A builder of powder-coating lines needs a six-axis painting robot arm. Its booths coat steel cabinets, doors and frames that hang from a conveyor. People still spray the recesses by hand, in dust and noise. The arm stands on the booth floor and carries an automatic spray gun. It must cover a part as it passes and turn the gun into corners without stopping to unwind.

The same arm goes into every line, and the builder's own fitters look after it. They must be able to change the wrist at the booth. Axis positions must survive a power cut and routine upkeep, without new teaching. The controller stands outside the booth, where clean compressed air is available. The arm is wiped down with a hydrocarbon cleaner.

| Item | Target or limit |
|---|---|
| Reach, first axis to wrist centre | 2,035 mm |
| Payload | 10 kg |
| Load moments on axes 4, 5, 6 | 30, 20, 10 N m |
| Painting speed | 2 m/s |
| Repeatability | ±0.5 mm |
| Sweep of axis 1 | at least 160° |
| Turn of axes 4, 5, 6, bare flange | at least 450° each |
| Floor area, without supply lines | at most 800 x 700 mm |
| Mass as mounted, with gun | at most 550 kg |
| Supply | three-phase 200 V, 5 kW |
| Area | explosive dust, zone 22, EN IEC 60079 |
| Tool face | ISO 9409-1-50-4-M6 |
| Supply lines | two 30 mm conduits, two 10 mm air tubes |
| Volume | 300 a year |

The designer's answer:

**Dust outside, six motors inside**

Zone 22 shapes this arm more than the payload does. Six motors, their brakes and their plugs are possible ignition sources. I could give each motor its own certified case, but every cable between them would then need protection too. Instead I join all motor rooms into one chain of chambers, flush it with clean air and hold it at 0.1 bar. The purge unit's pressure switch cuts the drives and drops the brakes if the pressure falls. The price is a seal at every cover and turning joint. The gaskets are FKM, which stands the hydrocarbon cleaner.

This also decides where the wrist motors go. Three 1.9 kg motors in the wrist would add about 5.7 kg x 9.81 x 1 m = 56 N m at the shoulder, and the purge would have to pass two more joints. They sit at the elbow instead, and only shafts run forward.

**Reach and the three large axes**

The shoulder stands 225 mm out from the swivel axis. The lower arm is 825 mm, and the wrist centre lies 970 mm along and 180 mm off the elbow, which is 987 mm direct. Together that is 2,037 mm.

For the worst load I lay the arm out flat. My estimate is 51, 27, 12, 7 and 10 kg at 0.45, 0.87, 1.4, 1.8 and 2.1 m from the shoulder, which gives 950 N m. The last is the payload, set a little far out to be safe: 20 N m on axis 5 lets 10 kg hang only 0.2 m beyond the wrist centre, or 2.0 m from the shoulder. A 9.8 N m motor through 161 to 1 gives 1,578 N m before losses, and the cycloidal reducer is rated at 1,225. The elbow holds about 270 N m against 412, with 4.9 N m through 141 to 1. Moving the elbow's motor and reducer down to the turret would spare the shoulder some 105 N m, but it needs a parallel link with more bearings in the powder.

The swivel lifts no weight, so its torque mainly has to beat inertia. The stretched arm has about 170 kg m². Reaching 135°/s in 0.3 s takes 170 x 7.85 = 1,335 N m, within the drive's peak of 1,500 if turret and rotor, still to be added, take under 165; otherwise the ramp must be longer. That is over the reducer's rated 980, so its maker's limit for starting must allow it. Its reducer must also hold the arm from tipping. The arm's weight gives 1,190 N m about the swivel axis, and a shoulder ramp of 0.3 s brings that to about 2,200. The bearings are rated for 2,450. With the elbow starting too it is about 2,600, so the controller must start them in turn. An emergency stop asks an estimated 3,700 of the 4,900 they allow momentarily.

A motor on the swivel axis would be simpler, but it would push the harness outside. I use a hollow reducer of 36 to 1 with the motor 92 mm to one side, on spur gears of 20 and 72 teeth. Their lash of 0.12 mm at 72 mm radius, divided by 36, moves the wrist by only 0.09 mm at full reach.

**A wrist that turns past itself**

A wrist with its axes in line hits its own forearm well before 450°. I set the sixth axis 105 mm beside the forearm's axis, so the last link swings past the nose. The twist ring clears the nose by about 4 mm. The hoses therefore hang outside.

Three concentric tubes of 30, 20 and 14 mm, with 1.5 mm walls, carry the drives through the forearm. Spur pairs of 22 and 34 teeth and strain wave reducers of 50 to 1 give 77 to 1. The reducers are rated at 39, 25 and 16 N m. A 1.27 N m motor gives 98 N m before losses, so the reducers set the limit. The tubes are held lengthwise only at the gear case and slide on splines at the wrist. The aluminium forearm can grow, and the wrist comes off with the nose's twelve M4 screws.

The bend drive turns its corner through one bevel pair, the twist drive through two mitre pairs. I choose straight teeth, which an ordinary mill can cut. In a slew at 380°/s the bend pair runs at 27.5 mm x 332 rad/s = 9.1 m/s, above the usual 5 for such teeth. The mitre pairs reach 7.0. Painting strokes are far slower, but slews must be held to 208°/s on axis 5 and 327 on axis 6, or the teeth become ground spirals.

**Running into the stops**

At full speed the swivel holds ½ x 170 x 2.36² = 473 J. A polyurethane block takes this in 34 mm, with a peak near 2 x 473 / 0.034 = 28 kN. Two 10 mm dowels carry the blow from the dog at 28,000 / 157 mm² = 178 MPa on average. Shoulder and elbow have polyurethane bars. All buffers lie 1° past the working ranges. The wrist axes have no stops; only the controller limits them.

**Metal and how it is made**

The base is grey iron and the turret ductile iron, because their weight sits low. The castings from the shoulder outward are aluminium: iron with the same walls would weigh about 2.7 times as much. At 300 a year the housings are cored sand castings in A356, with 1.3° of draft and 3 mm left for milling. Die-casting tools would not be repaid, and a metre-long hollow arm from solid is mostly chips.

The gear case and bulkhead are milled from 6061. Flat covers are laser-cut steel, the small round ones turned. Spur gears are hobbed from 16MnCr5 and case-hardened.

The carrier screws of shoulder and elbow pull 50 kN each, which would crush aluminium under their heads, so a 4 mm steel ring lies between. Motors, reducers, bearings, lip seals, wear rings and connectors are bought.

**One harness, no plugs on the way**

Six power cables, six encoder cables and three purge tubes rise through a tube of 45 mm bore in the swivel. The lines for elbow and wrist pass the shoulder through a sealed sleeve, and the wrist's pass the elbow through a second. Lined clips and slit grommets hold them on each link, so each joint twists its own length. The four connectors stand behind a hatch in the base.

A battery keeps the encoders' counts through a power cut. It has a twin socket, so a new pack is plugged in before the old one comes out. Gauge holes across every joint bring back the zeros after a wrist change.

**Putting it together**

The turret, with its reducer, is lowered into the base and screwed from below. The shoulder drive and lower arm follow, then the elbow drive. The gear case is built on a bench with its three shafts and slides into the upper arm from the rear. The wrist goes on from the front. The harness is drawn through link by link before the covers close.

**Against the brief**

- Reach: met, 2,037 mm.
- Payload: holding it is met by the sums above, with the arm flat; moving it waits for the reducers' makers. A shoulder ramp of 0.3 s adds about 121 kg m² x 7.27 = 880 N m, which makes 1,830 of the drive's peak of 3,000. That is over the reducer's rated 1,225, so here too its limit for starting must allow it. The same ramp puts about 630 N m on the elbow, or 830 if that starts too, under its drive's peak of 1,020 but over its reducer's rated 412, which needs the same leave. A load test must confirm the masses.
- Wrist moments: met. The links beyond add about 3 N m to axis 4 and 1 to axis 5, so 33 of 39 and 21 of 25; axis 6 has 16 for 10.
- Painting speed: met for sideways strokes from 0.85 m out (2 / 2.36 rad/s). Nearer in, the swivel alone misses it, so parts must hang farther out, which the buyer has yet to confirm. The elbow alone gives 2.15 m/s.
- Repeatability: to be tested. At full reach ±0.5 mm is 0.8 arc minutes.
- Sweep of axis 1: met, 180°.
- Turn of the wrist axes: met, 520, 540 and 520° with a bare flange. Gun and hose narrow this; how far must be worked out before painting without a stop to unwind is shown.
- Floor area: met, 680 x 592 mm.
- Mass: met, 462 kg, of which 92 is the floor plate.
- Supply: 200 V met. 5 kW is to be tested, since the motors' ratings add up to 7.2 kW. Swivel and shoulder ramping together end at 1,335 x 2.36 + 1,830 x 2.18 = 7.1 kW, so their ramps must be staggered or stretched.
- Zone 22: to be tested, by leak test and certification.
- Tool face and supply lines: met.
- Wrist change at the booth: provided for; the time is to be tested.
- Positions through power cut and upkeep: met by the battery and its twin socket.
- Volume: the processes suit 300 a year; not costed.

The weak spots are my own trades. The outside hose can snag, so its slack must be set on the real strokes. The bevel teeth run fast in a slew. The bend housing clears its ring by only 1 mm, so the tolerances between them must be summed. The shaft nest should first whirl near 5,000 rpm, and the fastest shaft turns at 3,960; that needs a run-up test. Its motor then turns at 3,960 x 34 / 22 = 6,120 rpm, which must lie within the motor's limit, or axis 6 must be slowed. I also want the first base, lower arm and wrist motor housing castings X-rayed for small voids.

design.py (build123d, millimetres) builds the pieces and their assembly, and ends with product, the parts list, where each made piece names the folder of its shop programs. Its other words: bodies: what moves as one, the first standing still; joins: how the copies of a body hold; joints: a tree, each at 0 in the pose drawn; flexible: thin and springy; loops: pins that close a linkage; couples: gears, screws, belts and cables; cables: drawn only; order: each copy with the way it comes from, and how far; show: about six seconds of the product at work; stands: false if it is held, hung or bolted down; mounted: what a wall, door or bench holds; yearly: how many are made in a year; spec: the ratings, loads, sizes and flows of such a product; turn: leaves its place by turning; drives: what moves each axis; tools: tool points with their payload; tolerances: datums, sizes and fits that matter, by piece. Part 1 of 6:

FILE: design.py
"""Six-axis painting robot with an offset wrist: 2035 mm reach, 10 kg payload."""
import math
from collections import namedtuple
from functools import cache

from build123d import *


# ---------------------------------------------------------------- axes and pose
PLATE_T = 30  # floor plate
SHOULDER_X, SHOULDER_Z = 225, 460  # from the swivel axis and the foot
ARM_Y = 20  # middle plane of the arm
LOWER_ARM = 825  # shoulder to elbow
ROLL_Z, WRIST_X = 180, 970  # elbow to the roll axis, and along it to the bend axis
WRIST_OFFSET, FLANGE_X = 105, 100  # roll axis to twist axis; bend axis to the tool face
SWIVEL, LEAN, FOLD, ROLL, BEND, TWIST = 14, -10.5, 167, -140, 115, 35
SWIVEL_RANGE, LEAN_RANGE, FOLD_RANGE = (-90, 90), (-50, 100), (-5, 168)
OVERRUN = 1  # degrees from the end of a range to its buffer

ON_BASE = Pos(0, 0, PLATE_T)
ON_TURRET = ON_BASE * Rot(0, 0, SWIVEL)
ON_LOWER = ON_TURRET * Pos(SHOULDER_X, ARM_Y, SHOULDER_Z) * Rot(0, LEAN, 0)
ON_UPPER = ON_LOWER * Pos(0, 0, LOWER_ARM) * Rot(0, FOLD - 90, 0)
ON_ROLL = ON_UPPER * Pos(WRIST_X, 0, ROLL_Z) * Rot(ROLL, 0, 0)
ON_BEND = ON_ROLL * Pos(0, WRIST_OFFSET, 0) * Rot(0, BEND, 0)
ON_FLANGE = ON_BEND * Rot(TWIST, 0, 0)

# ---------------------------------------------------------------- shop sizes
STOCK = 3  # machining stock on castings
DRAFT = math.tan(math.radians(1.3))
GASKET_T, GAP = 2, 1.6  # gasket sheet, free and squeezed
PLAY = 0.04  # taken off a shaft or spigot that slides into its seat
PILOT_PLAY = 0.14  # the same on the large pilots of reducers and sleeves
TUBE_PLAY = 0.1  # and on what goes into a drawn tube
TIGHT, SLIP = 0.01, 0.01  # one ring of each bearing is pressed, the other slides, so that no press goes through the balls
PRESS = 0.03  # added to a shaft under a wheel or wear ring
BOND = 0.02  # added to a seat whose ring is set in retaining compound
DOWEL_PLAY, DOWEL_SLOT = 0.03, 1  # added to a hole or slot that an m6 dowel slides into; a slot is so much longer than wide
EDGE_BREAK = 0.4  # on the cut edges of plates and the rims of milled faces that a hand meets
PITCH = {3: 0.5, 4: 0.7, 5: 0.8, 6: 1, 8: 1.25, 10: 1.5, 12: 1.75, 16: 2}
TAP_DRILL = {3: 2.5, 4: 3.3, 5: 4.2, 6: 5, 8: 6.8, 10: 8.5, 12: 10.2, 16: 14}
CLEARANCE = {3: 3.4, 4: 4.5, 5: 5.5, 6: 6.6, 8: 9, 10: 11, 12: 13.5, 16: 17.5}
SPOT_FACE = {3: 6.5, 4: 8, 5: 10, 6: 11, 8: 15, 10: 18, 12: 32, 16: 33}
CAP_HEAD = {3: (5.5, 2.5), 4: (7, 3), 5: (8.5, 4), 6: (10, 5), 8: (13, 6), 10: (16, 8), 12: (18, 10), 16: (24, 14)}  # ISO 4762: across, key
BUTTON_HEAD = {4: (7.6, 2.5), 5: (9.5, 3), 6: (10.5, 4)}  # ISO 7380
UP = (Align.CENTER, Align.CENTER, Align.MIN)

# A set of screws: the tapped face, looking toward the heads; places on it; size; length; face to the heads' seat.
Screws = namedtuple("Screws", "face points m length grip button", defaults=(False,))
# A round cut from its floor upward; lead is its lead-in chamfer, and a spigot is left standing in its middle.
Seat = namedtuple("Seat", "name floor d depth lead spigot", defaults=(0, 0))
# A flat cut from its floor upward, within an outline, or right across the piece; with fit, its flanks locate something.
Land = namedtuple("Land", "name floor depth outline fit", defaults=(None, False))
# Holes from a face downward: "drill", "tap", "ream", "gauge" (reamed to the point, in a jig), or "spot" with a flat floor; fine is the pitch of a fine thread.
Holes = namedtuple("Holes", "name kind face points d depth fine", defaults=(0,))


def facing_x(x, way=1, y=0, z=0):
    return Plane((x, y, z), (0, way, 0), (way, 0, 0))


def facing_y(y, way=1, x=0, z=0):
    return Plane((x, y, z), (-way, 0, 0), (0, way, 0))


def facing_z(z, way=1, x=0, y=0):
    return Plane((x, y, z), (1, 0, 0), (0, 0, way))


def facing_out(axis, radius, angle):
    """A face on the rim of a drum, looking outward."""
    way = axis.x_dir * math.cos(math.radians(angle)) + axis.y_dir * math.sin(math.radians(angle))
    return Plane(axis.origin + way * radius, axis.z_dir, way)


def flipped(plane):
    return Plane(plane.origin, plane.x_dir, -plane.z_dir)


def polar(radius, angle):
    return radius * math.cos(math.radians(angle)), radius * math.sin(math.radians(angle))


def ring(d, count, start=0):
    return [polar(d / 2, start + k * 360 / count) for k in range(count)]


def corners(w, h):
    return [(a * w / 2, b * h / 2) for a, b in ((1, 1), (-1, 1), (-1, -1), (1, -1))]


def mirrored(half):
    """A whole outline or pattern from its right half."""
    return [*half, *((-p[0], *p[1:]) for p in half[::-1] if p[0])]


def rounded(points, plane=Plane.XY):
    """A polygon; a third number on a point is the radius of that corner."""
    with BuildSketch(plane) as sketch:
        Polygon(*[p[:2] for p in points], align=None)
        for x, y, radius in (p for p in points if len(p) == 3):
            fillet(sketch.vertices().sort_by_distance((x, y, 0))[0], radius)
    return sketch.sketch


def oblong(w, h, radius, plane=Plane.XY):
    with BuildSketch(plane) as sketch:
        RectangleRounded(w, h, radius)
    return sketch.sketch


def sector(inner, outer, start, end, radius):
    """A piece of a ring between two angles, with round corners."""
    with BuildSketch() as sketch:
        Circle(outer)
        Circle(inner, mode=Mode.SUBTRACT)
        Polygon((0, 0), polar(2 * outer, start), polar(2 * outer, end), align=None, mode=Mode.INTERSECT)
        fillet(sketch.vertices(), radius)
    return sketch.sketch


def grown(size, by):
    """An oblong's width, height and radius, so much further out."""
    return size[0] + 2 * by, size[1] + 2 * by, size[2] + by


def spun(points, axis=Plane.XY):
    """A body of revolution through (radius, height) points."""
    with BuildPart() as body:
        revolve(rounded(points, Plane(axis.origin, axis.x_dir, -axis.y_dir)).faces(), Axis(axis.origin, axis.z_dir))
    return body.part


def chamfered(points):
    """A turned profile; a third number on a point is the chamfer of that corner."""
    profile = []
    for before, point, after in zip([points[-1], *points], points, [*points[1:], points[0]]):
        ends = [Vector(point[:2]) + (Vector(p[:2]) - Vector(point[:2])).normalized() * point[2] for p in (before, after)] if len(point) == 3 else [Vector(point)]
        profile += [(end.X, end.Y) for end in ends]
    return profile


def drum(axis, radius, low, high, edge=0):
    corner = (edge,) if edge else ()
    return spun([(0, low), (radius, low, *corner), (radius, high, *corner), (0, high)], axis)


def prism(sketch, way):
    with BuildPart() as body:
        extrude(sketch, Vector(way).length, Vector(way).normalized())
    return body.part


def lofted(*sections):
    with BuildPart() as body:
        loft([s.face() for s in sections], ruled=True)
    return body.part


def scallop(floor, point, angle, radius, height):
    """The groove that sinks a screw into a cover's flank; it opens toward the angle."""
    return floor.location * Location((*point, 0), angle) * groove(radius, height)


@cache
def groove(radius, height):
    half = [(0, 0), (radius, 0), (radius + DRAFT * height, height), (0, height)]
    with BuildPart() as body:
        revolve(rounded(half, Plane.YZ).faces(), Axis.Z, 180)
        extrude(rounded(mirrored(half[1:3]), Plane.YZ), 40)
    return body.part


def bearing_of(point, centre=(0, 0)):
    return math.degrees(math.atan2(point[1] - centre[1], point[0] - centre[0]))


def tapped(name, screws):
    return Holes(name, "tap", screws.face, screws.points, screws.m, math.ceil(screws.length - screws.grip + 2 * PITCH[screws.m]))


def drilled(name, screws, lowest=0):
    """Clearance holes, from the heads' seat down to a height above the tapped face."""
    return Holes(name, "drill", screws.face.offset(screws.grip), screws.points, CLEARANCE[screws.m], screws.grip - lowest)


def drilled_back(name, screws, lowest=0, beyond=0):
    """The same holes, drilled from the joint face."""
    return Holes(name, "drill", flipped(screws.face.offset(lowest)), [(x, -y) for x, y in screws.points], CLEARANCE[screws.m], screws.grip - lowest + beyond)


def sunk(name, screws, depth):
    return Holes(name, "spot", screws.face.offset(screws.grip + depth), screws.points, SPOT_FACE[screws.m], depth)


def hole_and_slot(face, points, d, depth, play=0):
    """For a pair of dowels: a reamed hole, and a slot that points at it and takes up the error in their distance"""
    hole, slot = (face.from_local_coords(p) for p in points)
    floor = Plane(slot, hole - slot, face.z_dir).offset(-depth)
    return [Holes("dowel", "ream", face, points[:1], d + play, depth), Land("dowel slot", floor, depth, SlotCenterToCenter(DOWEL_SLOT, d + DOWEL_PLAY), True)]


def lead_of(holes):
    return holes.fine or PITCH[holes.d]


def drill_size(holes):
    if holes.kind == "tap":
        return holes.d - holes.fine if holes.fine else TAP_DRILL[holes.d]
    return round(holes.d - 0.2, 1) if holes.kind in ("ream", "gauge") else holes.d


def drill_depth(holes):
    return holes.depth + (2.5 * lead_of(holes) if holes.kind == "tap" else 1.5 if holes.kind == "ream" else 0)


def cutters(cuts):
    """The solids that a list of seats, lands and holes takes away."""
    solids = []
    for cut in cuts:
        if isinstance(cut, Land):
            solids.append(prism(cut.floor * (cut.outline or oblong(2000, 2000, 1)), cut.floor.z_dir * cut.depth))
        elif isinstance(cut, Seat):
            r, s, h, c = cut.d / 2, cut.spigot / 2, cut.depth, cut.lead
            top = [(r, h), (s, h)] if not c else [(r, h), (s - c, h), (s, h - c)] if s else [(r, h - c), (r + c, h), (0, h)]
            solids.append(spun([(s, 0), (r, 0), *top], cut.floor))
        else:
            r, core, deep = cut.d / 2, drill_size(cut) / 2, drill_depth(cut)
            step = [(core, -cut.depth), (core, -deep)] if deep > cut.depth else []
            tip = core * math.tan(math.radians({"spot": 0, "gauge": 31}.get(cut.kind, 20)))
            hole = spun([(0, 1), (r, 1), (r, -cut.depth), *step, (0, -deep - tip)])
            solids += [cut.face.location * Pos(*p) * hole for p in cut.points]
    return solids


def cored(skin, room):
    with BuildPart() as casting:
        add(skin)
        add(room, mode=Mode.SUBTRACT)
    return casting.part


def rim_edges(piece, floor, probe=0.2):
    """The open outer edges of the milled face in a plane, clockwise; an arc stops short of the metal that it runs into."""
    up, rim = floor.z_dir, []
    face = max((f for f in piece.faces().filter_by(floor) if floor.contains(f.center(), 1e-3)), key=lambda f: f.area)
    left = lambda edge, t: edge @ t + (edge % t) * (2 * t - 1) + up.cross(edge % t) * probe
    free_from = lambda edge, end: next(t for t in (abs(end - k / 2 / edge.length) for k in range(int(edge.length))) if not piece.is_inside(left(edge, t) - up))
    edges = face.outer_wire().order_edges()
    for edge in [e.reversed() for e in edges[::-1]] if face.is_inside(left(edges[0], 0.5)) else edges:
        if edge.length > 6 and not piece.is_inside(edge @ 0.5 + up * probe, 0.05):
            is_arc = probe < (edge @ 1 - edge @ 0).length < edge.length - 0.01
            rim.append(Edge.make_three_point_arc(edge @ free_from(edge, 0), edge @ 0.5, edge @ free_from(edge, 1)) if is_arc else edge)
    return rim


def rim_wedge(edge, up, over=0.2):
    """What a chamfer mill takes off an edge."""
    section = Face(Wire.make_polygon([edge @ 0 + up.cross(edge % 0) * u + up * v for u, v in ((-EDGE_BREAK - over, over), (over, over), (over, -EDGE_BREAK - over))]))
    return Solid.sweep(section, edge) if edge.geom_type == GeomType.CIRCLE else Solid.extrude(section, edge @ 1 - edge @ 0)


def machined(blank, cuts, rims=()):
    """rims names the seats and lands whose outer edge is broken."""
    with BuildPart() as piece:
        add(blank)
        add(cutters(cuts), mode=Mode.SUBTRACT)
        for cut in cuts:
            if cut.name in rims:
                add([rim_wedge(edge, cut.floor.z_dir) for edge in rim_edges(piece.solid(), cut.floor)], mode=Mode.SUBTRACT)
    return piece.part


def turned(profile, cuts=()):
    with BuildPart() as piece:
        with BuildSketch(Plane.XZ):
            Polygon(*chamfered(profile), align=None)
        revolve(axis=Axis.Z)
        if cuts:
            add(cutters(cuts), mode=Mode.SUBTRACT)
    return piece.part


def pierced(outline, *holes, opening=None):
    """A flat outline with round holes, each set as (places, diameter)."""
    with BuildSketch() as flat:
        add(outline)
        if opening:
            add(opening, mode=Mode.SUBTRACT)
        for points, d in holes:
            with Locations(*points):
                Circle(d / 2, mode=Mode.SUBTRACT)
    return flat.sketch


def holes_for(screws):
    return screws.points, CLEARANCE[screws.m]


def plate(flat, thickness, cuts=()):
    with BuildPart() as piece:
        extrude(flat, thickness, (0, 0, 1))
        if cuts:
            add(cutters(cuts), mode=Mode.SUBTRACT)
    return piece.part


def through(name, kind, top, points, d):
    """Holes right through a piece that stands on z = 0."""
    return Holes(name, kind, facing_z(top), points, d, top + (math.ceil(2 * PITCH[d]) if kind == "tap" else 1))


# ---------------------------------------------------------------- bought drive units
# Servo motors stand on their flange, with the shaft below it; the key is drawn as part of the shaft
Motor = namedtuple("Motor", "name flange plate length pilot pcd m shaft reach key grams")
BIG_MOTOR = Motor("AC servo motor 200 V 3 kW, 9.8 N m, with 24 V brake, absolute encoder and oil seal", 130, 12, 180, 110, 145, 8, 24, 55, 8, 13000)
MID_MOTOR = Motor("AC servo motor 200 V 1.5 kW, 4.9 N m, with 24 V brake, absolute encoder and oil seal", 100, 10, 175, 95, 115, 6, 19, 50, 6, 6800)
SMALL_MOTOR = Motor("AC servo motor 200 V 400 W, 1.27 N m, with 24 V brake, absolute encoder and oil seal", 60, 7, 150, 50, 70, 5, 14, 30, 5, 1900)
SHAFT_COLLAR = 3  # flange to the shaft's shoulder

# Cycloidal reducers stand on their output face; the flange lies from low to high.
Cycloid = namedtuple("Cycloid", "name output body flange low high pilot length case_pcd case_m out_pcd out_n out_m grams")
# The stretched arm tilts the swivel's bearings with 2200 N m on the shoulder's ramp of 0.3 s, and with 3700 N m in an emergency stop.
SWIVEL_GEARBOX = Cycloid("hollow cycloidal reducer, 36 to 1, 980 N m, main bearings for a tilting moment of 2450 N m (4900 momentary), two dowel holes 10 H7 in the flange", 160, 199, 250, 26, 46, 199, 72, 228, 10, 128, 8, 12, 19500)
SHOULDER_GEARBOX = Cycloid("cycloidal reducer with main bearings and input pinion, 161 to 1, 1225 N m", 150, 180, 220, 42, 64, 176, 78, 201, 10, 120, 12, 10, 14000)
ELBOW_GEARBOX = Cycloid("cycloidal reducer with main bearings and input pinion, 141 to 1, 412 N m", 104, 125, 159, 32, 50, 122, 60, 144, 6, 80, 8, 10, 6300)
CASE_SCREWS = 12
CARRIER_DOWEL, CARRIER_DOWEL_L = 8, 16  # clocks a link on its reducer
CLAMP_T = 4  # steel ring that spreads the carrier screws' 50 kN over the aluminium: the shoulder holds 5400 N m, the elbow 2400

# Strain wave reducers are sealed units on crossed roller bearings. They stand on their flange; the input end lies below, the output face above.
Wave = namedtuple("Wave", "name flange thick pcd m body depth body_top input_end input input_pcd shaft shaft_top bore output rise out_pcd out_n out_m out_depth recess grams pin", defaults=(0,))
ROLL_GEARBOX = Wave("strain wave reducer, hollow unit 25, 50 to 1, 39 N m, bore 29, pin hole in the flange", 115, 9, 102, 4, 90, 27.5, 20, 33.5, 42, 35.5, 35, 22, 29, 76, 21, 57, 12, 4, 6, 40, 2050, 4)
BEND_GEARBOX = Wave("strain wave reducer, flat hollow unit 20, 50 to 1, 25 N m, bore 21", 95, 7, 84, 3, 74, 12, 7, 19, 34, 27.5, 26, 11, 21, 62, 15, 46, 8, 4, 10, 34, 950)
TWIST_GEARBOX = Wave("strain wave reducer, hollow unit 17, 50 to 1, 16 N m, bore 19, pin hole in the flange", 84, 7, 74, 3, 64, 28.5, 19, 35.5, 32, 25.5, 24, 21, 19, 54, 20, 40, 12, 3, 4.5, 29, 1000, 3)
PILOT_DEPTH = 2  # of the recess in a strain wave output
RING_DOWEL_ANGLE, RING_DOWEL_L, RING_DOWEL_SUNK = 300, 6, 2  # a dowel clocks each clamp ring that carries a gauge hole; lengths in its diameters


def motor_screws(motor, seat, length):
    return Screws(seat, ring(motor.pcd, 4, 45), motor.m, length, motor.plate)


def case_screws(unit, seat, length):
    return Screws(seat, ring(unit.case_pcd, CASE_SCREWS, 15), unit.case_m, length, unit.high - unit.low)


def output_screws(unit, face, length, grip):
    return Screws(face, ring(unit.out_pcd, unit.out_n), unit.out_m, length, grip)


def dowel_spot(unit):
    return polar(unit.out_pcd / 2, 180 / unit.out_n)


def carrier_dowel(unit, output, depth=CARRIER_DOWEL_L / 2 + 1):
    """The hole in the link that a reducer's output stands on."""
    return Holes("carrier dowel", "ream", output, [dowel_spot(unit)], CARRIER_DOWEL, depth)


def wave_screws(unit, seat, length, grip):
    return Screws(seat, ring(unit.pcd, CASE_SCREWS, 15), unit.m, length, grip)


def ring_dowel_spot(unit):
    return polar(unit.pcd / 2, RING_DOWEL_ANGLE)


def dowel_in_link(unit, seat):
    return Holes("ring dowel", "ream", seat, [ring_dowel_spot(unit)], unit.pin, RING_DOWEL_SUNK * unit.pin + 0.5)


def dowel_in_ring(unit):
    return Holes("dowel", "gauge", facing_z(unit.thick, -1, *ring_dowel_spot(unit)), [(0, 0)], unit.pin, (RING_DOWEL_L - RING_DOWEL_SUNK) * unit.pin - unit.thick + 0.5)


def input_screws(unit, seat, length, grip):
    return Screws(flipped(seat.offset(-unit.input_end)), ring(unit.input_pcd, 6), 3, length, grip)


# Lip seals to DIN 3760 and ball bearings: shaft, outside, width
SWIVEL_SEAL, TUBE_SEAL, SHOULDER_SEAL, ELBOW_SEAL = (280, 320, 20), (55, 72, 8), (180, 210, 15), (125, 150, 12)
SLEEVE_SEAL, CASE_SEAL, ROLL_SEAL = (100, 120, 12), (30, 40, 7), (72, 90, 10)
SWIVEL_TRACK, CASE_TRACK, ROLL_TRACK = (275, SWIVEL_SEAL[0], 25), (25, CASE_SEAL[0], 17), (65, ROLL_SEAL[0], 25)  # hard, ground wear rings under the lips
BEARINGS = {688: (8, 16, 5), 6700: (10, 15, 4), 6800: (10, 19, 5), 6804: (20, 32, 7), 6805: (25, 37, 7), 6903: (17, 30, 7)}
SLEEVE_D, SLEEVE_T, SLEEVE_PCD, HUB_MOUTH = 176, 8, 160, 142  # cable sleeve's flange, and the opening under it
PLUG, PLUG_PITCH, GREASE_WAY = 8, 1, 6  # grease plugs to DIN 906: thread and length, pitch; the drilling behind them
PORT_RIM = 8  # of the gasket round a harness port

# Rubber-lined clips hold the harness on every link, ahead of its plugs; each is about 1 mm smaller than its packed lines, and stands on a post
Clip = namedtuple("Clip", "d post seat")  # the seat's x points back along the harness
CLIP_LEG, CLIP_BAND, CLIP_T, CLIP_HALF = 8.5, 2.8, 2.2, 8.7  # from what a clip holds to its screw; band with liner; both legs; half its width
LONG_POST, SHORT_POST = 30, 15
POST_M, POST_PITCH, POST_STUD, POST_AF, POST_DEPTH = 6, 1, 10, 10, 12  # both threads, their pitch, stud length, across flats, female thread depth
POST_SCREW = Screws(Plane.XY, [(0, 0)], POST_M, 10, CLIP_T)
PAD_R, PAD_SEAT = 10, 28  # a cast pad for one screw, and the cut that faces it

# Hard stops are cast lugs and faces that meet buffers of 95 Shore A polyurethane. From full speed with the full load, the swivel's takes 473 J in 34 mm (28 kN),
# the shoulder's 310 J in 8 mm (76 kN) and the elbow's 70 J in 6 mm (23 kN)
Buffer = namedtuple("Buffer", "side length spot m screw grip")
SHOULDER_BUFFER, ELBOW_BUFFER = Buffer(25, 100, (30, -3), 5, 12, 7), Buffer(20, 45, (12, 0), 5, 16, 7)


def buffer_screws(buffer, seat=Plane.XY):
    """A buffer lies along its seat's x; the seat's y points away from the joint."""
    return Screws(seat, mirrored([buffer.spot]), buffer.m, buffer.screw, buffer.grip)


def stop_lug(buffer, seat, link, land, back):
    """The side view of a lug on a link that stands where it meets the buffer; the lug is land thick at its tip, and back at its root."""
    strike, tip, root = link.inverse() * seat.offset(buffer.side).location, buffer.side / 2 - 1, -50
    outline = [(strike * Pos(0, *point)).position for point in ((root, 0), (tip, 0), (tip, land), (root, back))]
    return rounded([(p.X, p.Z, 4) for p in outline], Plane.XZ)


def post_hole(seat):
    return tapped("clip post", POST_SCREW._replace(face=seat, length=POST_STUD, grip=0))


def pad(seat):
    return drum(seat, PAD_R, -15, STOCK, 2)


def pad_seat(name, seat):
    return Seat(f"{name} seat", seat, PAD_SEAT, STOCK + 1)


def plug_hole(face, depth=PLUG + 4):
    return Holes("grease plug", "tap", face, [(0, 0)], PLUG, depth, PLUG_PITCH)


def plug_port(face, depth):
    return [Holes("grease port", "drill", face, [(0, 0)], GREASE_WAY, depth), plug_hole(face)]


def zero_hole(face, d=6):
    """One lies on each side of every joint; a two-pin gauge enters both only at that axis's zero (the elbow's is 90 degrees)"""
    return Holes("zero gauge", "gauge", face, [(0, 0)], d, d)


def gasket_recess(port, size):
    """A cover that carries a seal stands on metal; its gasket lies sunk round the port."""
    return Land("gasket recess", port.offset(-GAP), GAP, oblong(*grown(size, PORT_RIM + 0.5)))


# ---------------------------------------------------------------- base
BASE_HALF, BASE_REAR, BASE_FRONT, BASE_FRONT_R = 208, 337, 228, 346
FACET, FACET_ANGLE = 262, 30  # rear facets: distance from the axis, and slant
BASE_EAVES, BASE_TOP, BASE_BEVEL, BASE_WALL = 228, 246, 27, 17
FOOT_T, FOOT_HALF, FOOT_REAR, FOOT_FRONT = 23, 213, 346, 236
PANEL_TOP, PANEL_END, PANEL_RISE = 203, 87, 3.5  # raised panel round the cable recess
ARCH_FROM, ARCH_TO, ARCH_H = -148, 80, 13  # the foot is relieved between its pads
RECESS_X, RECESS_Z, RECESS_W, RECESS_H, RECESS_Y = -230, 107, 124, 172, -95
RING_D, RING_T, RING_Z = 388, 4, 248
WELL_R, DECK_Z, SWIVEL_Z = 150, 138, 168  # reducer's well, underside of its deck, its seat
TROUGH_R, TROUGH_Z, TROUGH_UNDER = 141, 143, 125  # round the seat, for the stop: outer wall, floor, underside
BOTTOM_FACE, BOTTOM_SIZE = facing_z(18, -1), (300, 220, 60)
ENTRY_FACE, ENTRY_SIZE = facing_y(RECESS_Y, -1, RECESS_X, RECESS_Z), (110, 158, 11)
HATCH_FACE, HATCH_SIZE, HATCH_T = facing_y(200, 1, 0, 92), (282, 120, 10), 12  # on the far side, in front of the controller's plugs
BATTERY_FACE, BATTERY_SIZE = Plane(HATCH_FACE.location * Location((0, 0, GAP + HATCH_T), 90)), (120, 100, 10)  # on the hatch
COVER_RIM = 18  # how far a flat cover laps over its window
FOOT_SCREWS = Screws(facing_z(0), [(x, y) for x in (206, -277) for y in (-179, 179)], 16, 50, 24)
FOOT_DOWELS = [(160, -150), (160, 150)]
RING_SCREWS = Screws(facing_z(RING_Z), ring(368, 16, 3), 5, 12, RING_T, True)
BOTTOM_SCREWS = Screws(BOTTOM_FACE, [*corners(160, 202), (0, 101), (0, -101), *corners(282, 80)], 6, 20, GAP + 12, True)
ENTRY_SCREWS = Screws(ENTRY_FACE, [*corners(92, 134), (46, 0), (-46, 0)], 6, 14, GAP + 4)
BATTERY_SCREWS = Screws(BATTERY_FACE, corners(102, 82), 5, 16, GAP + 8)
HATCH_SCREWS = Screws(HATCH_FACE, [*corners(264, 102), *corners(120, 102)], 6, 20, GAP + HATCH_T, True)
SWIVEL_OUT_SCREWS = output_screws(SWIVEL_GEARBOX, facing_z(SWIVEL_Z, -1), 50, SWIVEL_Z - DECK_Z)
TUBE_SCREWS = Screws(facing_z(DECK_Z, -1), ring(76, 4, 45), 5, 16, 6)
LUG_T = 1.7  # palm of an earth terminal
BASE_EARTH_SCREW = Screws(facing_z(TROUGH_UNDER - 2, -1, -100, 10), [(0, 0)], 5, 10, LUG_T)
STOP_IN, STOP_OUT, STOP_H, LUG_ANGLE, DOG_ANGLE = 102, 136, 26, 15, 21  # the swivel's buffers and dog, which pass through its seal; half of the lug between them, half of the dog
BUFFER_PINS, BUFFER_PIN, BUFFER_PIN_L, BUFFER_PIN_SUNK = [polar(r, LUG_ANGLE + 6) for r in (111, 127)], 8, 30, 10
BUFFER_KEEPER_R, BUFFER_KEEPER_ANGLE, BULGE = 147, 48, 5  # a plate on the lug keeps the buffers from buckling upward, and leaves them room to swell
BUFFER_KEEPER_SCREWS = Screws(facing_z(TROUGH_Z + STOP_H + BULGE), [polar(133, a) for a in (-8, 8)], 10, 25, 8)
BASE_DRAIN = facing_y(BASE_HALF - 3.5, 1, 0, SWIVEL_Z - 3)  # the swivel's grease leaves here, from under the reducer


def base_plan(z, inset):
    with BuildSketch(facing_z(z)) as plan:
        Circle(BASE_REAR - inset)
        Rectangle(800, 2 * (BASE_HALF - inset), mode=Mode.INTERSECT)
        with Locations((BASE_FRONT - BASE_FRONT_R, 0)):
            Circle(BASE_FRONT_R - inset, mode=Mode.INTERSECT)
        for side in (1, -1):
            with Locations(Rot(0, 0, side * (90 + FACET_ANGLE)) * Pos(FACET - inset + 100, 0)):
                Rectangle(200, 800, mode=Mode.SUBTRACT)
        fillet([v for v in plan.vertices() if abs(v.Y) > 1], 10)
    return plan.sketch


def foot_plan(z):
    inset = DRAFT * (z + STOCK)
    with BuildSketch(facing_z(z)) as plan:
        Circle(FOOT_REAR - inset)
        with Locations((FOOT_FRONT - inset - 400, 0)):
            Rectangle(800, 2 * (FOOT_HALF - inset), mode=Mode.INTERSECT)
        fillet([v for v in plan.vertices() if abs(v.Y) > 1], 14)
    return plan.sketch


def window(face, size, low, high):
    """The opening under a flat cover."""
    return prism(oblong(size[0] - 2 * COVER_RIM, size[1] - 2 * COVER_RIM, max(size[2] - COVER_RIM, 8), face.offset(low)), face.z_dir * (high - low))


@cache
def base_skin():
    panel = lofted(base_plan(8, -PANEL_RISE), base_plan(PANEL_TOP, DRAFT * PANEL_TOP - PANEL_RISE))
    reach = lofted(*[rounded([(PANEL_END - DRAFT * z, -300), (PANEL_END - DRAFT * z, 34 - 1.5 * DRAFT * z), (-400, -156 - DRAFT * z), (-400, -300)], facing_z(z)) for z in (0, BASE_TOP)])
    with BuildPart() as skin:
        add(lofted(base_plan(10, 0), base_plan(BASE_EAVES, DRAFT * BASE_EAVES), base_plan(BASE_TOP, BASE_BEVEL)))
        add(lofted(foot_plan(-STOCK), foot_plan(FOOT_T)))
        add(panel & reach)
        add(spun([(0, 215), (RING_D / 2 + 2, 215), (RING_D / 2 + 1, RING_Z + STOCK), (0, RING_Z + STOCK)]))
    return skin.part


@cache
def base_room():
    """The purged chamber with its three windows, the cable recess and the relief under the foot."""
    with BuildPart() as room:
        add(lofted(base_plan(36, BASE_WALL + 8), base_plan(44, BASE_WALL), base_plan(210, BASE_WALL + 5), base_plan(226, BASE_WALL + 20)))
        add(spun([(0, DECK_Z - STOCK), (78, DECK_Z - STOCK), (80, TROUGH_UNDER, 4), (WELL_R + 19, TROUGH_UNDER, 26), (WELL_R + 19, 300), (0, 300)]), mode=Mode.SUBTRACT)
        add(pad(BASE_EARTH_SCREW.face), mode=Mode.SUBTRACT)
        add(prism(oblong(26, 120, 12, facing_y(WELL_R, 1, 0, BASE_DRAIN.origin.Z + 47)), (0, 60, 0)), mode=Mode.SUBTRACT)
        add(prism(oblong(RECESS_W + 100, 300, 14, facing_z(0, 1, RECESS_X - 34, RECESS_Y + BASE_WALL - 148)), (0, 0, 300)), mode=Mode.SUBTRACT)
        split(bisect_by=flipped(HATCH_FACE.offset(-BASE_WALL)))
        add(prism(oblong(RECESS_W, RECESS_H, 8, ENTRY_FACE.offset(STOCK)), (0, -160, 0)))
        add(prism(oblong(*grown(HATCH_SIZE, 6), HATCH_FACE.offset(STOCK)), (0, 40, 0)))
        add([window(ENTRY_FACE, ENTRY_SIZE, -25, 10), window(HATCH_FACE, HATCH_SIZE, -30, 40), window(BOTTOM_FACE, BOTTOM_SIZE, -30, 10)])
        add(prism(oblong(BOTTOM_SIZE[0] + 14, BOTTOM_SIZE[1] + 14, BOTTOM_SIZE[2] + 7, BOTTOM_FACE.offset(STOCK)), (0, 0, -40)))
        add(prism(oblong(ARCH_TO - ARCH_FROM, 40, 5, facing_y(-240, 1, (ARCH_FROM + ARCH_TO) / 2, ARCH_H - 20)), (0, 200, 0)))
    return room.part


@cache
def base_well():
    boss, seal, ledge = SWIVEL_GEARBOX.output / 2, SWIVEL_SEAL[1] / 2 - STOCK, SWIVEL_Z + STOCK
    with BuildPart() as well:
        add(spun([(0, ledge), (boss + 12, ledge), (boss + 16, TROUGH_Z, 5), (TROUGH_R, TROUGH_Z, 4), (TROUGH_R, ledge), (WELL_R, ledge), (WELL_R, 232), (seal, 236), (seal, 290), (0, 290)]))
        for inner, top in ((boss + 5, SWIVEL_Z), (STOP_IN + 1, BUFFER_KEEPER_SCREWS.face.origin.Z + STOCK)):
            add(prism(sector(inner, WELL_R + 10, -LUG_ANGLE, LUG_ANGLE, 4), (0, 0, top)), mode=Mode.SUBTRACT)
    return well.part


BASE_RIMS = ["ring seat"]
BASE_CUTS = [
    Land("foot", facing_z(0, -1), STOCK + 1),
    Land("bottom cover land", BOTTOM_FACE, STOCK + 1, oblong(BOTTOM_SIZE[0] + 4, BOTTOM_SIZE[1] + 4, BOTTOM_SIZE[2] + 2)),
    Seat("underside of deck", facing_z(DECK_Z, -1), 150, STOCK + 1), pad_seat("earth", BASE_EARTH_SCREW.face),
    Land("ring seat", facing_z(RING_Z), STOCK + 1),
    Land("entry plate land", ENTRY_FACE, STOCK + 1, oblong(ENTRY_SIZE[0] + 4, ENTRY_SIZE[1] + 4, ENTRY_SIZE[2] + 2)),
    Land("hatch land", HATCH_FACE, STOCK + 1, oblong(*grown(HATCH_SIZE, 2))),
    Seat("seal bore", facing_z(RING_Z - SWIVEL_SEAL[2]), SWIVEL_SEAL[1], SWIVEL_SEAL[2], 1),
    Seat("reducer seat", facing_z(SWIVEL_Z), SWIVEL_GEARBOX.output, STOCK, 0.5),
    Seat("cable tube bore", facing_z(DECK_Z - 1), TUBE_SEAL[0] + 1, SWIVEL_Z - DECK_Z + 1, 0.5),
    Land("keeper seat", BUFFER_KEEPER_SCREWS.face, STOCK + 1, sector(STOP_IN - 10, BUFFER_KEEPER_R + 1, -LUG_ANGLE - 9, LUG_ANGLE + 9, 11)), tapped("keeper", BUFFER_KEEPER_SCREWS),
    tapped("bottom cover", BOTTOM_SCREWS), tapped("cable tube", TUBE_SCREWS), tapped("ring", RING_SCREWS),
    tapped("entry plate", ENTRY_SCREWS), tapped("hatch", HATCH_SCREWS), tapped("earth", BASE_EARTH_SCREW),
    Holes("buffer pins", "ream", facing_z(TROUGH_Z), [(x, side * y) for x, y in BUFFER_PINS for side in (1, -1)], BUFFER_PIN, BUFFER_PIN_SUNK + 0.5),
    carrier_dowel(SWIVEL_GEARBOX, facing_z(SWIVEL_Z)), *plug_port(BASE_DRAIN, 66), zero_hole(facing_x(BASE_FRONT - 4.5, 1, 0, 205)),
    drilled_back("reducer", SWIVEL_OUT_SCREWS, beyond=1), drilled_back("foot", FOOT_SCREWS),
    Holes("washer seats", "spot", facing_z(FOOT_T), FOOT_SCREWS.points, SPOT_FACE[16], 2),
    *hole_and_slot(facing_z(0, -1), FOOT_DOWELS, 12, 16),
]


def base_casting():
    with BuildPart() as casting:
        add(base_skin())
        add([base_room(), base_well()], mode=Mode.SUBTRACT)
    return casting.part


def make_base():
    return machined(base_casting(), BASE_CUTS, BASE_RIMS)


# ---------------------------------------------------------------- turret
DRUM_R, DRUM_FROM, DRUM_TOP, DRUM_WALL = 175, 256, 418, 18
NECK_Z = SWIVEL_Z + SWIVEL_GEARBOX.high
SCOOP_R = 133  # the drum is scooped round the shoulder
POST_R, POST_FROM, POST_TO, BUTTRESS_X, BUTTRESS_TOP = 126, 107, 215, 62, 472  # shoulder housing
LID_FRONT, LID_SIDE, LID_TOP, LID_BEVEL, LID_WALL = 58, -83, 493, 19, 6
SWIVEL_MODULE, SWIVEL_TEETH, SWIVEL_MOTOR_ANGLE = 2, (20, 72), 160
SWIVEL_MOTOR_SEAT = Plane((*polar(SWIVEL_MODULE * sum(SWIVEL_TEETH) / 2, SWIVEL_MOTOR_ANGLE), 300), (*polar(1, SWIVEL_MOTOR_ANGLE - 90), 0), (0, 0, 1))
GEAR_ROOF, TURRET_FLOOR = 274, 292
SHOULDER_AXIS = facing_y(0, 1, SHOULDER_X, SHOULDER_Z)
SHOULDER_SEAT = facing_y(POST_FROM, -1, SHOULDER_X, SHOULDER_Z)
SHOULDER_MOTOR_SEAT = SHOULDER_AXIS.offset(POST_FROM + 30)
DUCT_PORT, DUCT_PORT_SIZE = facing_z(DRUM_TOP, 1, -38, -120), (62, 40, 14)  # harness from the turret into the shoulder cover
ACCESS_Z, ACCESS_H, ACCESS_ANGLE, ACCESS_T = 334, 140, 75, 2
ACCESS_R = DRUM_R - DRAFT * (DRUM_TOP + STOCK - ACCESS_Z)
ACCESS_AXIS = Plane(Pos(-ACCESS_R, 0, ACCESS_Z) * Rot(0, -math.degrees(math.atan(DRAFT)), 0) * Pos(ACCESS_R, 0, 0))
ACCESS_SPOTS = [(180 + a, z) for a, z in corners(ACCESS_ANGLE - 9, ACCESS_H - 26)]  # angle, height
ACCESS_SCREWS = [Screws(facing_out(ACCESS_AXIS.offset(z), ACCESS_R, angle), [(0, 0)], 5, 12, GAP + ACCESS_T, True) for angle, z in ACCESS_SPOTS]
HANDHOLE_D, HANDHOLE_COVER_D, HANDHOLE_WALL = 67, 88, 12  # a cover with an O-ring holds the purge here; the access plate over it only keeps paint off
HANDHOLE_SCREWS = Screws(facing_x(-163, -1, 0, ACCESS_Z + 12), ring(77, 4, 45), 4, 10, 4, True)
SHOULDER_CLIP, ARM_CLIP = (Clip(17, LONG_POST, Plane((*spot, TURRET_FLOOR + 8), (*polar(1, back), 0), (0, 0, 1))) for spot, back in (((17, 58), 270), ((-36, -44), 68)))
SWIVEL_CASE_SCREWS = case_screws(SWIVEL_GEARBOX, facing_z(NECK_Z, -1), 35)
SWIVEL_MOTOR_SCREWS = motor_screws(MID_MOTOR, SWIVEL_MOTOR_SEAT, 20)
SHOULDER_CASE_SCREWS = case_screws(SHOULDER_GEARBOX, SHOULDER_SEAT, 40)
SHOULDER_MOTOR_SCREWS = motor_screws(BIG_MOTOR, SHOULDER_MOTOR_SEAT, 25)
LID_SPOTS = [(polar(165, a), a) for a in (92, 136, 180)] + [((-128, LID_SIDE + 10), 240), ((15, LID_SIDE + 9), 270), ((LID_FRONT - 9, 90), 0)]  # place, way out
LID_SCREWS = Screws(facing_z(DRUM_TOP), [p for p, _ in LID_SPOTS], 6, 20, 10)
DUCT_SCREWS = Screws(facing_z(DRUM_TOP), [(-90, -132), (12, -160)], 8, 25, 12)
ROOF_BOSSES, ROOF_BOSS_R, ROOF_BOSS_L = LID_SCREWS.points[3:] + DUCT_SCREWS.points, 8, 24  # they keep the tapped holes over the purged chamber blind
DUCT_DOWELS, DUCT_DOWEL_L, DOWEL_SUNK = [(-85, -143), (22, -165)], 24, 10  # they slide in by hand, and centre the shoulder cover's seal
EYE_BOLTS = [Screws(facing_z(DRUM_TOP), [(52, -102)], 12, 65, 48), Screws(facing_z(BUTTRESS_TOP - 2), [(80, 192)], 12, 20, 0)]
MOTOR_COVER_SCREWS = Screws(SHOULDER_AXIS.offset(POST_TO), ring(206, 8, 22.5), 6, 25, 14)  # the motor's sockets lie between two grooves
EYE_SWING = 60  # room for an eye bolt to turn in
SWIVEL_FILL = facing_out(facing_z(GEAR_ROOF - 7), DRUM_R - 3.5, 125)  # grease inlets
SHOULDER_FILL = facing_out(SHOULDER_AXIS.offset(POST_FROM + 23), POST_R, 90)  # down the middle of the wall between reducer and motor
FIXTURE_PLUGS = [facing_z(TURRET_FLOOR, 1, *polar(78, a)) for a in (70, 222)]  # they close the holes that the casting is held by
APRON = Plane((DRUM_R - 1, ARM_Y, 316), (0, -1, 0), (1, 0, -DRAFT))  # a flat on the drum's front, under the shoulder
BACK_REST = Plane((69, ARM_Y, 439), (0, 1, 0), (polar(1, 50)[0], 0, polar(1, 50)[1]))  # a ramp in front of the lid, for the lower arm's back
SHOULDER_STOPS = [buffer_screws(SHOULDER_BUFFER, seat) for seat in (BACK_REST, APRON)]


def lid_plan(z, inset):
    with BuildSketch(facing_z(z)) as plan:
        Circle(DRUM_R - inset)
        with Locations((LID_FRONT - inset - 200, LID_SIDE + inset + 200)):
            Rectangle(400, 400, mode=Mode.INTERSECT)
        fillet(plan.vertices(), 14)
    return plan.sketch


@cache
def turret_skin():
    neck, parting = SWIVEL_TRACK[0] / 2 + STOCK, DRUM_TOP + STOCK
    with BuildSketch(Plane.XZ) as side:
        add(rounded([(BUTTRESS_X, parting), (BUTTRESS_X + 1.5, BUTTRESS_TOP, 8), (SHOULDER_X, BUTTRESS_TOP), (SHOULDER_X + POST_R - 1, SHOULDER_Z + 14),
                     (SHOULDER_X + POST_R + 6, parting), (305, 345, 70), (95, 264), (BUTTRESS_X + 4, 264)]))
        with Locations((SHOULDER_X, SHOULDER_Z)):
            Circle(POST_R)
    near, far = POST_FROM + 2, POST_TO + STOCK + 3
    front = rounded([(near, parting), (near + 4, 600), (far - 4, 600), (far, parting), (far - 3.5, 280, 20), (170, 258), (near + 4, 258)], Plane.YZ)
    ramp = split(lofted(*[oblong(*grown((36, SHOULDER_BUFFER.length + 8, 3), -DRAFT * rise), facing_z(parting + rise, 1, BUTTRESS_X + 16.5, ARM_Y)) for rise in (-1, 30)]), flipped(BACK_REST))
    with BuildPart() as skin:
        extrude(side.sketch, 300, (0, 1, 0))
        extrude(front, 400, (1, 0, 0), mode=Mode.INTERSECT)
        add(spun([(0, NECK_Z - STOCK), (neck - 1, NECK_Z - STOCK), (neck, DRUM_FROM, 3), (DRUM_R - DRAFT * (parting - DRUM_FROM), DRUM_FROM, 3), (DRUM_R, parting), (0, parting)]))
        add(lofted(*[oblong(*grown((70, SHOULDER_BUFFER.length + 12, 5), DRAFT * rise), facing_z(APRON.origin.Z + rise, 1, APRON.origin.X - 35, ARM_Y)) for rise in (-50, 80)]))
        add(ramp)
    return skin.part


@cache
def turret_scoop():
    with BuildPart() as scoop:
        add(drum(SHOULDER_AXIS, SCOOP_R, -200, POST_FROM + 7))
        add(prism(oblong(100, 160, 4, facing_y(POST_FROM + 7, -1, SHOULDER_X + 90, 400)), (0, -30, 0)))
    return scoop.part


@cache
def turret_boss():
    """The seat of the shoulder reducer, which stands out into the scoop."""
    r = SHOULDER_GEARBOX.pilot / 2 - STOCK
    return spun([(r, POST_FROM - STOCK), (110, POST_FROM - STOCK), (112, POST_FROM + 12), (r, POST_FROM + 12)], SHOULDER_AXIS)


@cache
def turret_room():
    """Swivel motor chamber, the way to the shoulder motor, and that motor's chamber"""
    seat = SHOULDER_MOTOR_SEAT.origin.Y
    with BuildPart() as room:
        add(drum(Plane.XY, DRUM_R - DRUM_WALL, TURRET_FLOOR, DRUM_TOP - 16, 6))
        add(drum(HANDHOLE_SCREWS.face, HANDHOLE_COVER_D / 2 + 2, -HANDHOLE_WALL, 0), mode=Mode.SUBTRACT)
        add([drum(SHOULDER_AXIS, SCOOP_R + 15, -200, 200), pad(SHOULDER_CLIP.seat), pad(ARM_CLIP.seat)], mode=Mode.SUBTRACT)
        add(prism(oblong(104, 104, 16, SWIVEL_MOTOR_SEAT.offset(STOCK)), (0, 0, -20)), mode=Mode.SUBTRACT)
        add(drum(facing_z(0, 1, *EYE_BOLTS[0].points[0]), 16, DRUM_TOP - 36, DRUM_TOP, 5), mode=Mode.SUBTRACT)
        add([drum(facing_z(DRUM_TOP, 1, *p), ROOF_BOSS_R, -ROOF_BOSS_L, 0, 3) for p in ROOF_BOSSES], mode=Mode.SUBTRACT)
        add(prism(lid_plan(DRUM_TOP - 30, DRUM_WALL + 1), (0, 0, 60)))
        add(prism(oblong(*DUCT_PORT_SIZE, DUCT_PORT.offset(-30)), (0, 0, 60)))
        add(drum(HANDHOLE_SCREWS.face, HANDHOLE_D / 2 - STOCK, -HANDHOLE_WALL - 5, 40))
        add(spun([(0, POST_FROM - 10), (85, POST_FROM - 10), (85, POST_FROM + 13), (52, POST_FROM + 13), (52, seat + STOCK), (92, seat + STOCK, 4), (92, POST_TO + 40), (0, POST_TO + 40)], SHOULDER_AXIS))
        add(prism(rounded([(78, 432, 8), (78, 305, 12), (150, 305, 30), (215, 330, 8), (215, 432)], facing_y(203, -1)), (0, -77, 0)) - drum(SHOULDER_AXIS, 112, 0, 300))
        add(lofted(oblong(44, 56, 18, facing_x(45, 1, 118, 368)), oblong(44, 56, 18, facing_x(100, 1, 162, 385)), oblong(44, 56, 18, facing_x(170, 1, 174, 425))))
    return room.part


@cache
def turret_gear_room():
    r = SWIVEL_GEARBOX.pilot / 2 - STOCK
    return spun([(0, NECK_Z - 35), (r, NECK_Z - 35), (r, 243), (120, 243, 4), (120, GEAR_ROOF, 4), (0, GEAR_ROOF)])


FIXTURE_HOLES = [plug_hole(face, TURRET_FLOOR - GEAR_ROOF + 3) for face in FIXTURE_PLUGS]
TURRET_CUTS = [
    Land("neck", facing_z(NECK_Z, -1), STOCK + 1),
    Seat("wear ring seat", facing_z(DRUM_FROM - 3, -1), SWIVEL_TRACK[0] + 44, DRUM_FROM - 3 - NECK_Z, 1, SWIVEL_TRACK[0] + PRESS),
    Seat("swivel reducer pilot", facing_z(244, -1), SWIVEL_GEARBOX.pilot, 244 - NECK_Z, 1),
    Seat("tube seal bore", facing_z(GEAR_ROOF + TUBE_SEAL[2] + 1, -1), TUBE_SEAL[1], TUBE_SEAL[2] + 1, 0.5),
    Seat("cable tube way", facing_z(TURRET_FLOOR + 1, -1), TUBE_SEAL[0] + 5, 11),
    Land("top", facing_z(DRUM_TOP), STOCK + 1, rounded([(-190, -190, 11), (130, -190, 11), (130, -76, 11), (BUTTRESS_X - 2, -76, 2), (BUTTRESS_X - 2, 190, 11), (-190, 190, 11)])),
    gasket_recess(DUCT_PORT, DUCT_PORT_SIZE),
    Seat("eye bolt seat", facing_z(EYE_BOLTS[1].face.origin.Z, 1, *EYE_BOLTS[1].points[0]), EYE_SWING, 44),
    Land("swivel motor seat", SWIVEL_MOTOR_SEAT, STOCK + 1, oblong(106, 106, 17)),
    Seat("swivel motor pilot", SWIVEL_MOTOR_SEAT.offset(-27), MID_MOTOR.pilot, 27, 1),
    Seat("shoulder reducer seat", SHOULDER_SEAT, 224, STOCK + 1),
    Seat("shoulder reducer pilot", SHOULDER_SEAT.offset(-16), SHOULDER_GEARBOX.pilot, 16, 1),
    Seat("motor cover land", MOTOR_COVER_SCREWS.face, 234, 7),
    Seat("shoulder motor seat", SHOULDER_MOTOR_SEAT, 172, STOCK + 1),
    Seat("shoulder motor pilot", SHOULDER_MOTOR_SEAT.offset(-15), BIG_MOTOR.pilot, 15, 1),
    Seat("handhole cover seat", HANDHOLE_SCREWS.face, HANDHOLE_COVER_D + 2, 13),
    Seat("handhole", HANDHOLE_SCREWS.face.offset(-HANDHOLE_WALL - 1), HANDHOLE_D, HANDHOLE_WALL + 1, 1), tapped("handhole cover", HANDHOLE_SCREWS),
    pad_seat("clip", SHOULDER_CLIP.seat), pad_seat("clip", ARM_CLIP.seat), post_hole(SHOULDER_CLIP.seat), post_hole(ARM_CLIP.seat),
    tapped("swivel reducer", SWIVEL_CASE_SCREWS), tapped("swivel motor", SWIVEL_MOTOR_SCREWS), tapped("lid", LID_SCREWS), tapped("shoulder cover", DUCT_SCREWS),
    tapped("shoulder reducer", SHOULDER_CASE_SCREWS), tapped("shoulder motor", SHOULDER_MOTOR_SCREWS), tapped("motor cover", MOTOR_COVER_SCREWS),
    Holes("shoulder cover dowels", "ream", DUCT_SCREWS.face, DUCT_DOWELS, 6 + DOWEL_PLAY, DOWEL_SUNK + 0.5), *[tapped("eye bolt", s) for s in EYE_BOLTS], *[tapped("access plate", s) for s in ACCESS_SCREWS],
    *plug_port(SWIVEL_FILL, 55), *plug_port(SHOULDER_FILL, 73), *[tapped("buffer", s) for s in SHOULDER_STOPS],
    zero_hole(APRON.shift_origin(APRON.from_local_coords((ARM_Y, 34)))), zero_hole(facing_out(SHOULDER_AXIS.offset(POST_FROM + 19), POST_R, 150)),
]

def turret_casting():
    with BuildPart() as casting:
        add(turret_skin())
        add(turret_scoop(), mode=Mode.SUBTRACT)
        add(turret_boss())
        add([turret_room(), turret_gear_room()], mode=Mode.SUBTRACT)
    return casting.part


def make_turret():
    return machined(turret_casting(), FIXTURE_HOLES + TURRET_CUTS)


# ---------------------------------------------------------------- cast covers
GROOVE_R, GROOVE_WALL = 8, 5  # screw grooves


def cover_casting(skin, room, screws, ways, height, radius=GROOVE_R, wider=0):
    """Skin and room of a cup with a groove for each screw, and a wall behind each groove; a wider groove is no deeper."""
    grooves = [((x + polar(wider, way)[0], y + polar(wider, way)[1]), way) for (x, y), way in zip(screws.points, ways)]
    return (cored(skin, [scallop(screws.face.offset(screws.grip + 1.5), *place, radius + wider, height) for place in grooves]),
            cored(room, [scallop(screws.face.offset(-10), *place, radius + wider + GROOVE_WALL - 1, height + 20) for place in grooves]))


def cover_cuts(screws, gap=GAP):
    return [Land("gasket land", flipped(screws.face.offset(gap)), STOCK + 1), drilled_back("screws", screws, gap, 2), sunk("screw seats", screws, 2)]


RIM = GAP - STOCK  # a cover's rim as cast, above the face that it is screwed to
LID_CUTS = cover_cuts(LID_SCREWS)
LID_SLOPE = Plane((LID_FRONT, 0, 464), (0, 1, 0), (-polar(1, 54)[0], 0, -polar(1, 54)[1]))  # clears the lower arm on its squeezed buffer


def lid_casting():
    low, eaves = DRUM_TOP + RIM, LID_TOP - LID_BEVEL
    lean = DRAFT * (eaves - low)
    skin = lofted(lid_plan(low, 0), lid_plan(eaves, lean), lid_plan(LID_TOP, LID_BEVEL - 4))
    room = lofted(lid_plan(low - 1, LID_WALL + 1), lid_plan(eaves - 3, LID_WALL + 3), lid_plan(LID_TOP - LID_WALL, LID_BEVEL + 1))
    return cover_casting(split(skin, LID_SLOPE), split(room, LID_SLOPE.offset(LID_WALL)), LID_SCREWS, [way for _, way in LID_SPOTS], 80)


def make_turret_lid():
    return machined(cored(*lid_casting()), LID_CUTS)


MOTOR_COVER_R, MOTOR_COVER_H = 115, 116
MOTOR_COVER_CUTS = cover_cuts(MOTOR_COVER_SCREWS)


def motor_cover_casting():
    r, h, face = MOTOR_COVER_R, MOTOR_COVER_H, MOTOR_COVER_SCREWS.face
    skin = spun([(0, RIM), (r, RIM), (r - 3, h, 16), (0, h)], face)
    room = spun([(0, RIM - 1), (r - 6, RIM - 1), (r - 10, h - 6, 10), (0, h - 6)], face)
    return cover_casting(skin, room, MOTOR_COVER_SCREWS, [bearing_of(p) for p in MOTOR_COVER_SCREWS.points], h, wider=3)


def make_motor_cover():
    return machined(cored(*motor_cover_casting()), MOTOR_COVER_CUTS)


# The shoulder cover leads the harness from the turret into the lower arm.
DUCT_INNER, DUCT_SIDE, DUCT_TOP, DUCT_WALL = -80, -85, 469, 7
DISC_R, DISC_WAIST, DISC_FACE = 130, 120, 106
DISC_AXIS = facing_y(0, -1, SHOULDER_X, SHOULDER_Z)
BLEND_R, BLEND_ROWS = 22, [(DUCT_SIDE, DISC_R, DUCT_TOP), (-153, DISC_WAIST + 1, DUCT_TOP - 2), (-170, DISC_FACE + 3, DUCT_TOP - 16)]  # from arm to disc: depth, the disc's radius, the arm's top


def duct_arm(inset, low):
    """The arm that lies on the turret and follows its rim."""
    r, top = DRUM_R - inset - 1, DUCT_TOP - inset
    flank = [(r, low + 2), (r - 1, top - 17, 10), (r - 19, top - 2, 14)]
    with BuildPart() as arm:
        revolve(rounded([(0, low + 2), *flank, (0, top + 3)], Plane((0, 0, 0), (0, -1, 0), (-1, 0, 0))).faces(), Axis((0, 0, 0), (0, 0, -1)), 90)
        extrude(rounded([(0, low + 2), *flank, (0, top + 3)], Plane((0, 0, 0), (0, -1, 0), (-1, 0, 0))), 150, (1, 0, 0))
        split(bisect_by=facing_y(DUCT_SIDE - inset, -1))
    return arm.part


def blend_section(y, radius, top):
    x = SHOULDER_X - radius
    return rounded([(x - 30, top - 1.5), (x, top + 0.5, BLEND_R), (x + 8, top + 28), (x + 10, top - 4)], facing_y(y, -1))


@cache
def shoulder_cover_skin():
    low = DRUM_TOP - STOCK
    with BuildPart() as skin:
        add(duct_arm(0, low - 8))
        split(bisect_by=Plane((0, -DRUM_R, low), (1, 0, 0), (0, DRAFT, 1)))
        add(spun([(0, -DUCT_INNER - STOCK), (DISC_R - 3, -DUCT_INNER - STOCK), (DISC_R, -DUCT_SIDE), (DISC_WAIST, DRUM_R - 13, 8), (DISC_FACE, DRUM_R + 1, 5), (0, DRUM_R + 1)], DISC_AXIS))
        add(lofted(*[blend_section(*row) for row in BLEND_ROWS]))
        for x, y in DUCT_SCREWS.points:
            floor = Plane((x, y, DRUM_TOP + DUCT_SCREWS.grip + 2), (1, 0, 0), (0, -DRAFT, 1))
            extrude(rounded([(-22, -50), (22, -50), (12, 11, 9), (-12, 11, 9)], floor), 60, mode=Mode.SUBTRACT)
    return skin.part


@cache
def shoulder_cover_room():
    bore, wall = SLEEVE_SEAL[0] / 2 + 3, DUCT_WALL
    with BuildPart() as room:
        add(duct_arm(wall, DRUM_TOP + wall))
        add([drum(facing_z(0, 1, x, y - 4), 23, 400, 500) for x, y in DUCT_SCREWS.points], mode=Mode.SUBTRACT)
        add(drum(facing_z(0, 1, *EYE_BOLTS[0].points[0]), 14, 400, 500), mode=Mode.SUBTRACT)
        split(bisect_by=facing_x(-76))
        add(spun([(0, 40), (bore, 40), (bore, 98), (bore + 16, 98), (bore + 24, 89), (DISC_R - wall - 1, 89, 5), (DISC_WAIST - wall, DRUM_R - 16, 6), (DISC_FACE - 3, DRUM_R - wall), (0, DRUM_R - wall)], DISC_AXIS))
        add(prism(oblong(*DUCT_PORT_SIZE, DUCT_PORT.offset(20)), (0, 0, -45)))
    return room.part


SHOULDER_COVER_CUTS = [
    Land("inner face", SHOULDER_AXIS.offset(DUCT_INNER), STOCK + 1),
    Seat("seal bore", SHOULDER_AXIS.offset(DUCT_INNER - SLEEVE_SEAL[2] - 1), SLEEVE_SEAL[1], SLEEVE_SEAL[2] + 1, 1),
    Land("sole", facing_z(DRUM_TOP, -1), 7, rounded([(-180, 60, 11), (102, 60, 11), (102, 200, 11), (-180, 200, 11)])),
    drilled_back("screws", DUCT_SCREWS, 0, 3), drilled_back("eye bolt", EYE_BOLTS[0], 0, 4), *hole_and_slot(facing_z(DRUM_TOP, -1), [(x, -y) for x, y in DUCT_DOWELS[::-1]], 6, DUCT_SCREWS.grip + 3, DOWEL_PLAY),
    sunk("screw seats", DUCT_SCREWS, 3), sunk("eye bolt seat", EYE_BOLTS[0], 4),
]


def make_shoulder_cover():
    return machined(cored(shoulder_cover_skin(), shoulder_cover_room()), SHOULDER_COVER_CUTS)


# ---------------------------------------------------------------- lower arm
ARM_HALF, ARM_CORNER, ARM_WALL = 85, 30, 12
ARM_ROWS = [(0, -92, 102), (LOWER_ARM - 40, -76, 72)]  # height, back, front
ARM_FRONT = Vector(ARM_ROWS[1][2] - ARM_ROWS[0][2], 0, ARM_ROWS[1][0]).normalized()  # up the front face
ARM_BACK = Vector(ARM_ROWS[1][1] - ARM_ROWS[0][1], 0, ARM_ROWS[1][0]).normalized()
HUB_R, HUB_NEAR, HUB_FAR = 128, -97, 85
ELBOW_R, ELBOW_HALF = 115, 104
SHOULDER_SEAL_Y, ELBOW_SEAL_Y = 53, 26  # air side of the seals in the two hubs
DOME_LOBE, CAP_LOBE = (66, -97), (62, -128)  # radius, and centre from the elbow
HUB_AXIS, ELBOW_AXIS = facing_y(0), facing_y(0, 1, 0, LOWER_ARM)
HUB_FLOOR = POST_FROM - ARM_Y - SHOULDER_GEARBOX.high  # the shoulder reducer's output face
ELBOW_MOTOR_SEAT = Plane((0, -26, LOWER_ARM), (0, 0, -1), (0, -1, 0))
SHOULDER_SLEEVE_SEAT = facing_y(HUB_NEAR + SLEEVE_T, -1)
CAP_FACE, CAP_PORT = ELBOW_AXIS.offset(ELBOW_HALF + 2), (56, 26, 12)
CAP_PORT_Z = -149  # harness from the arm into the cap
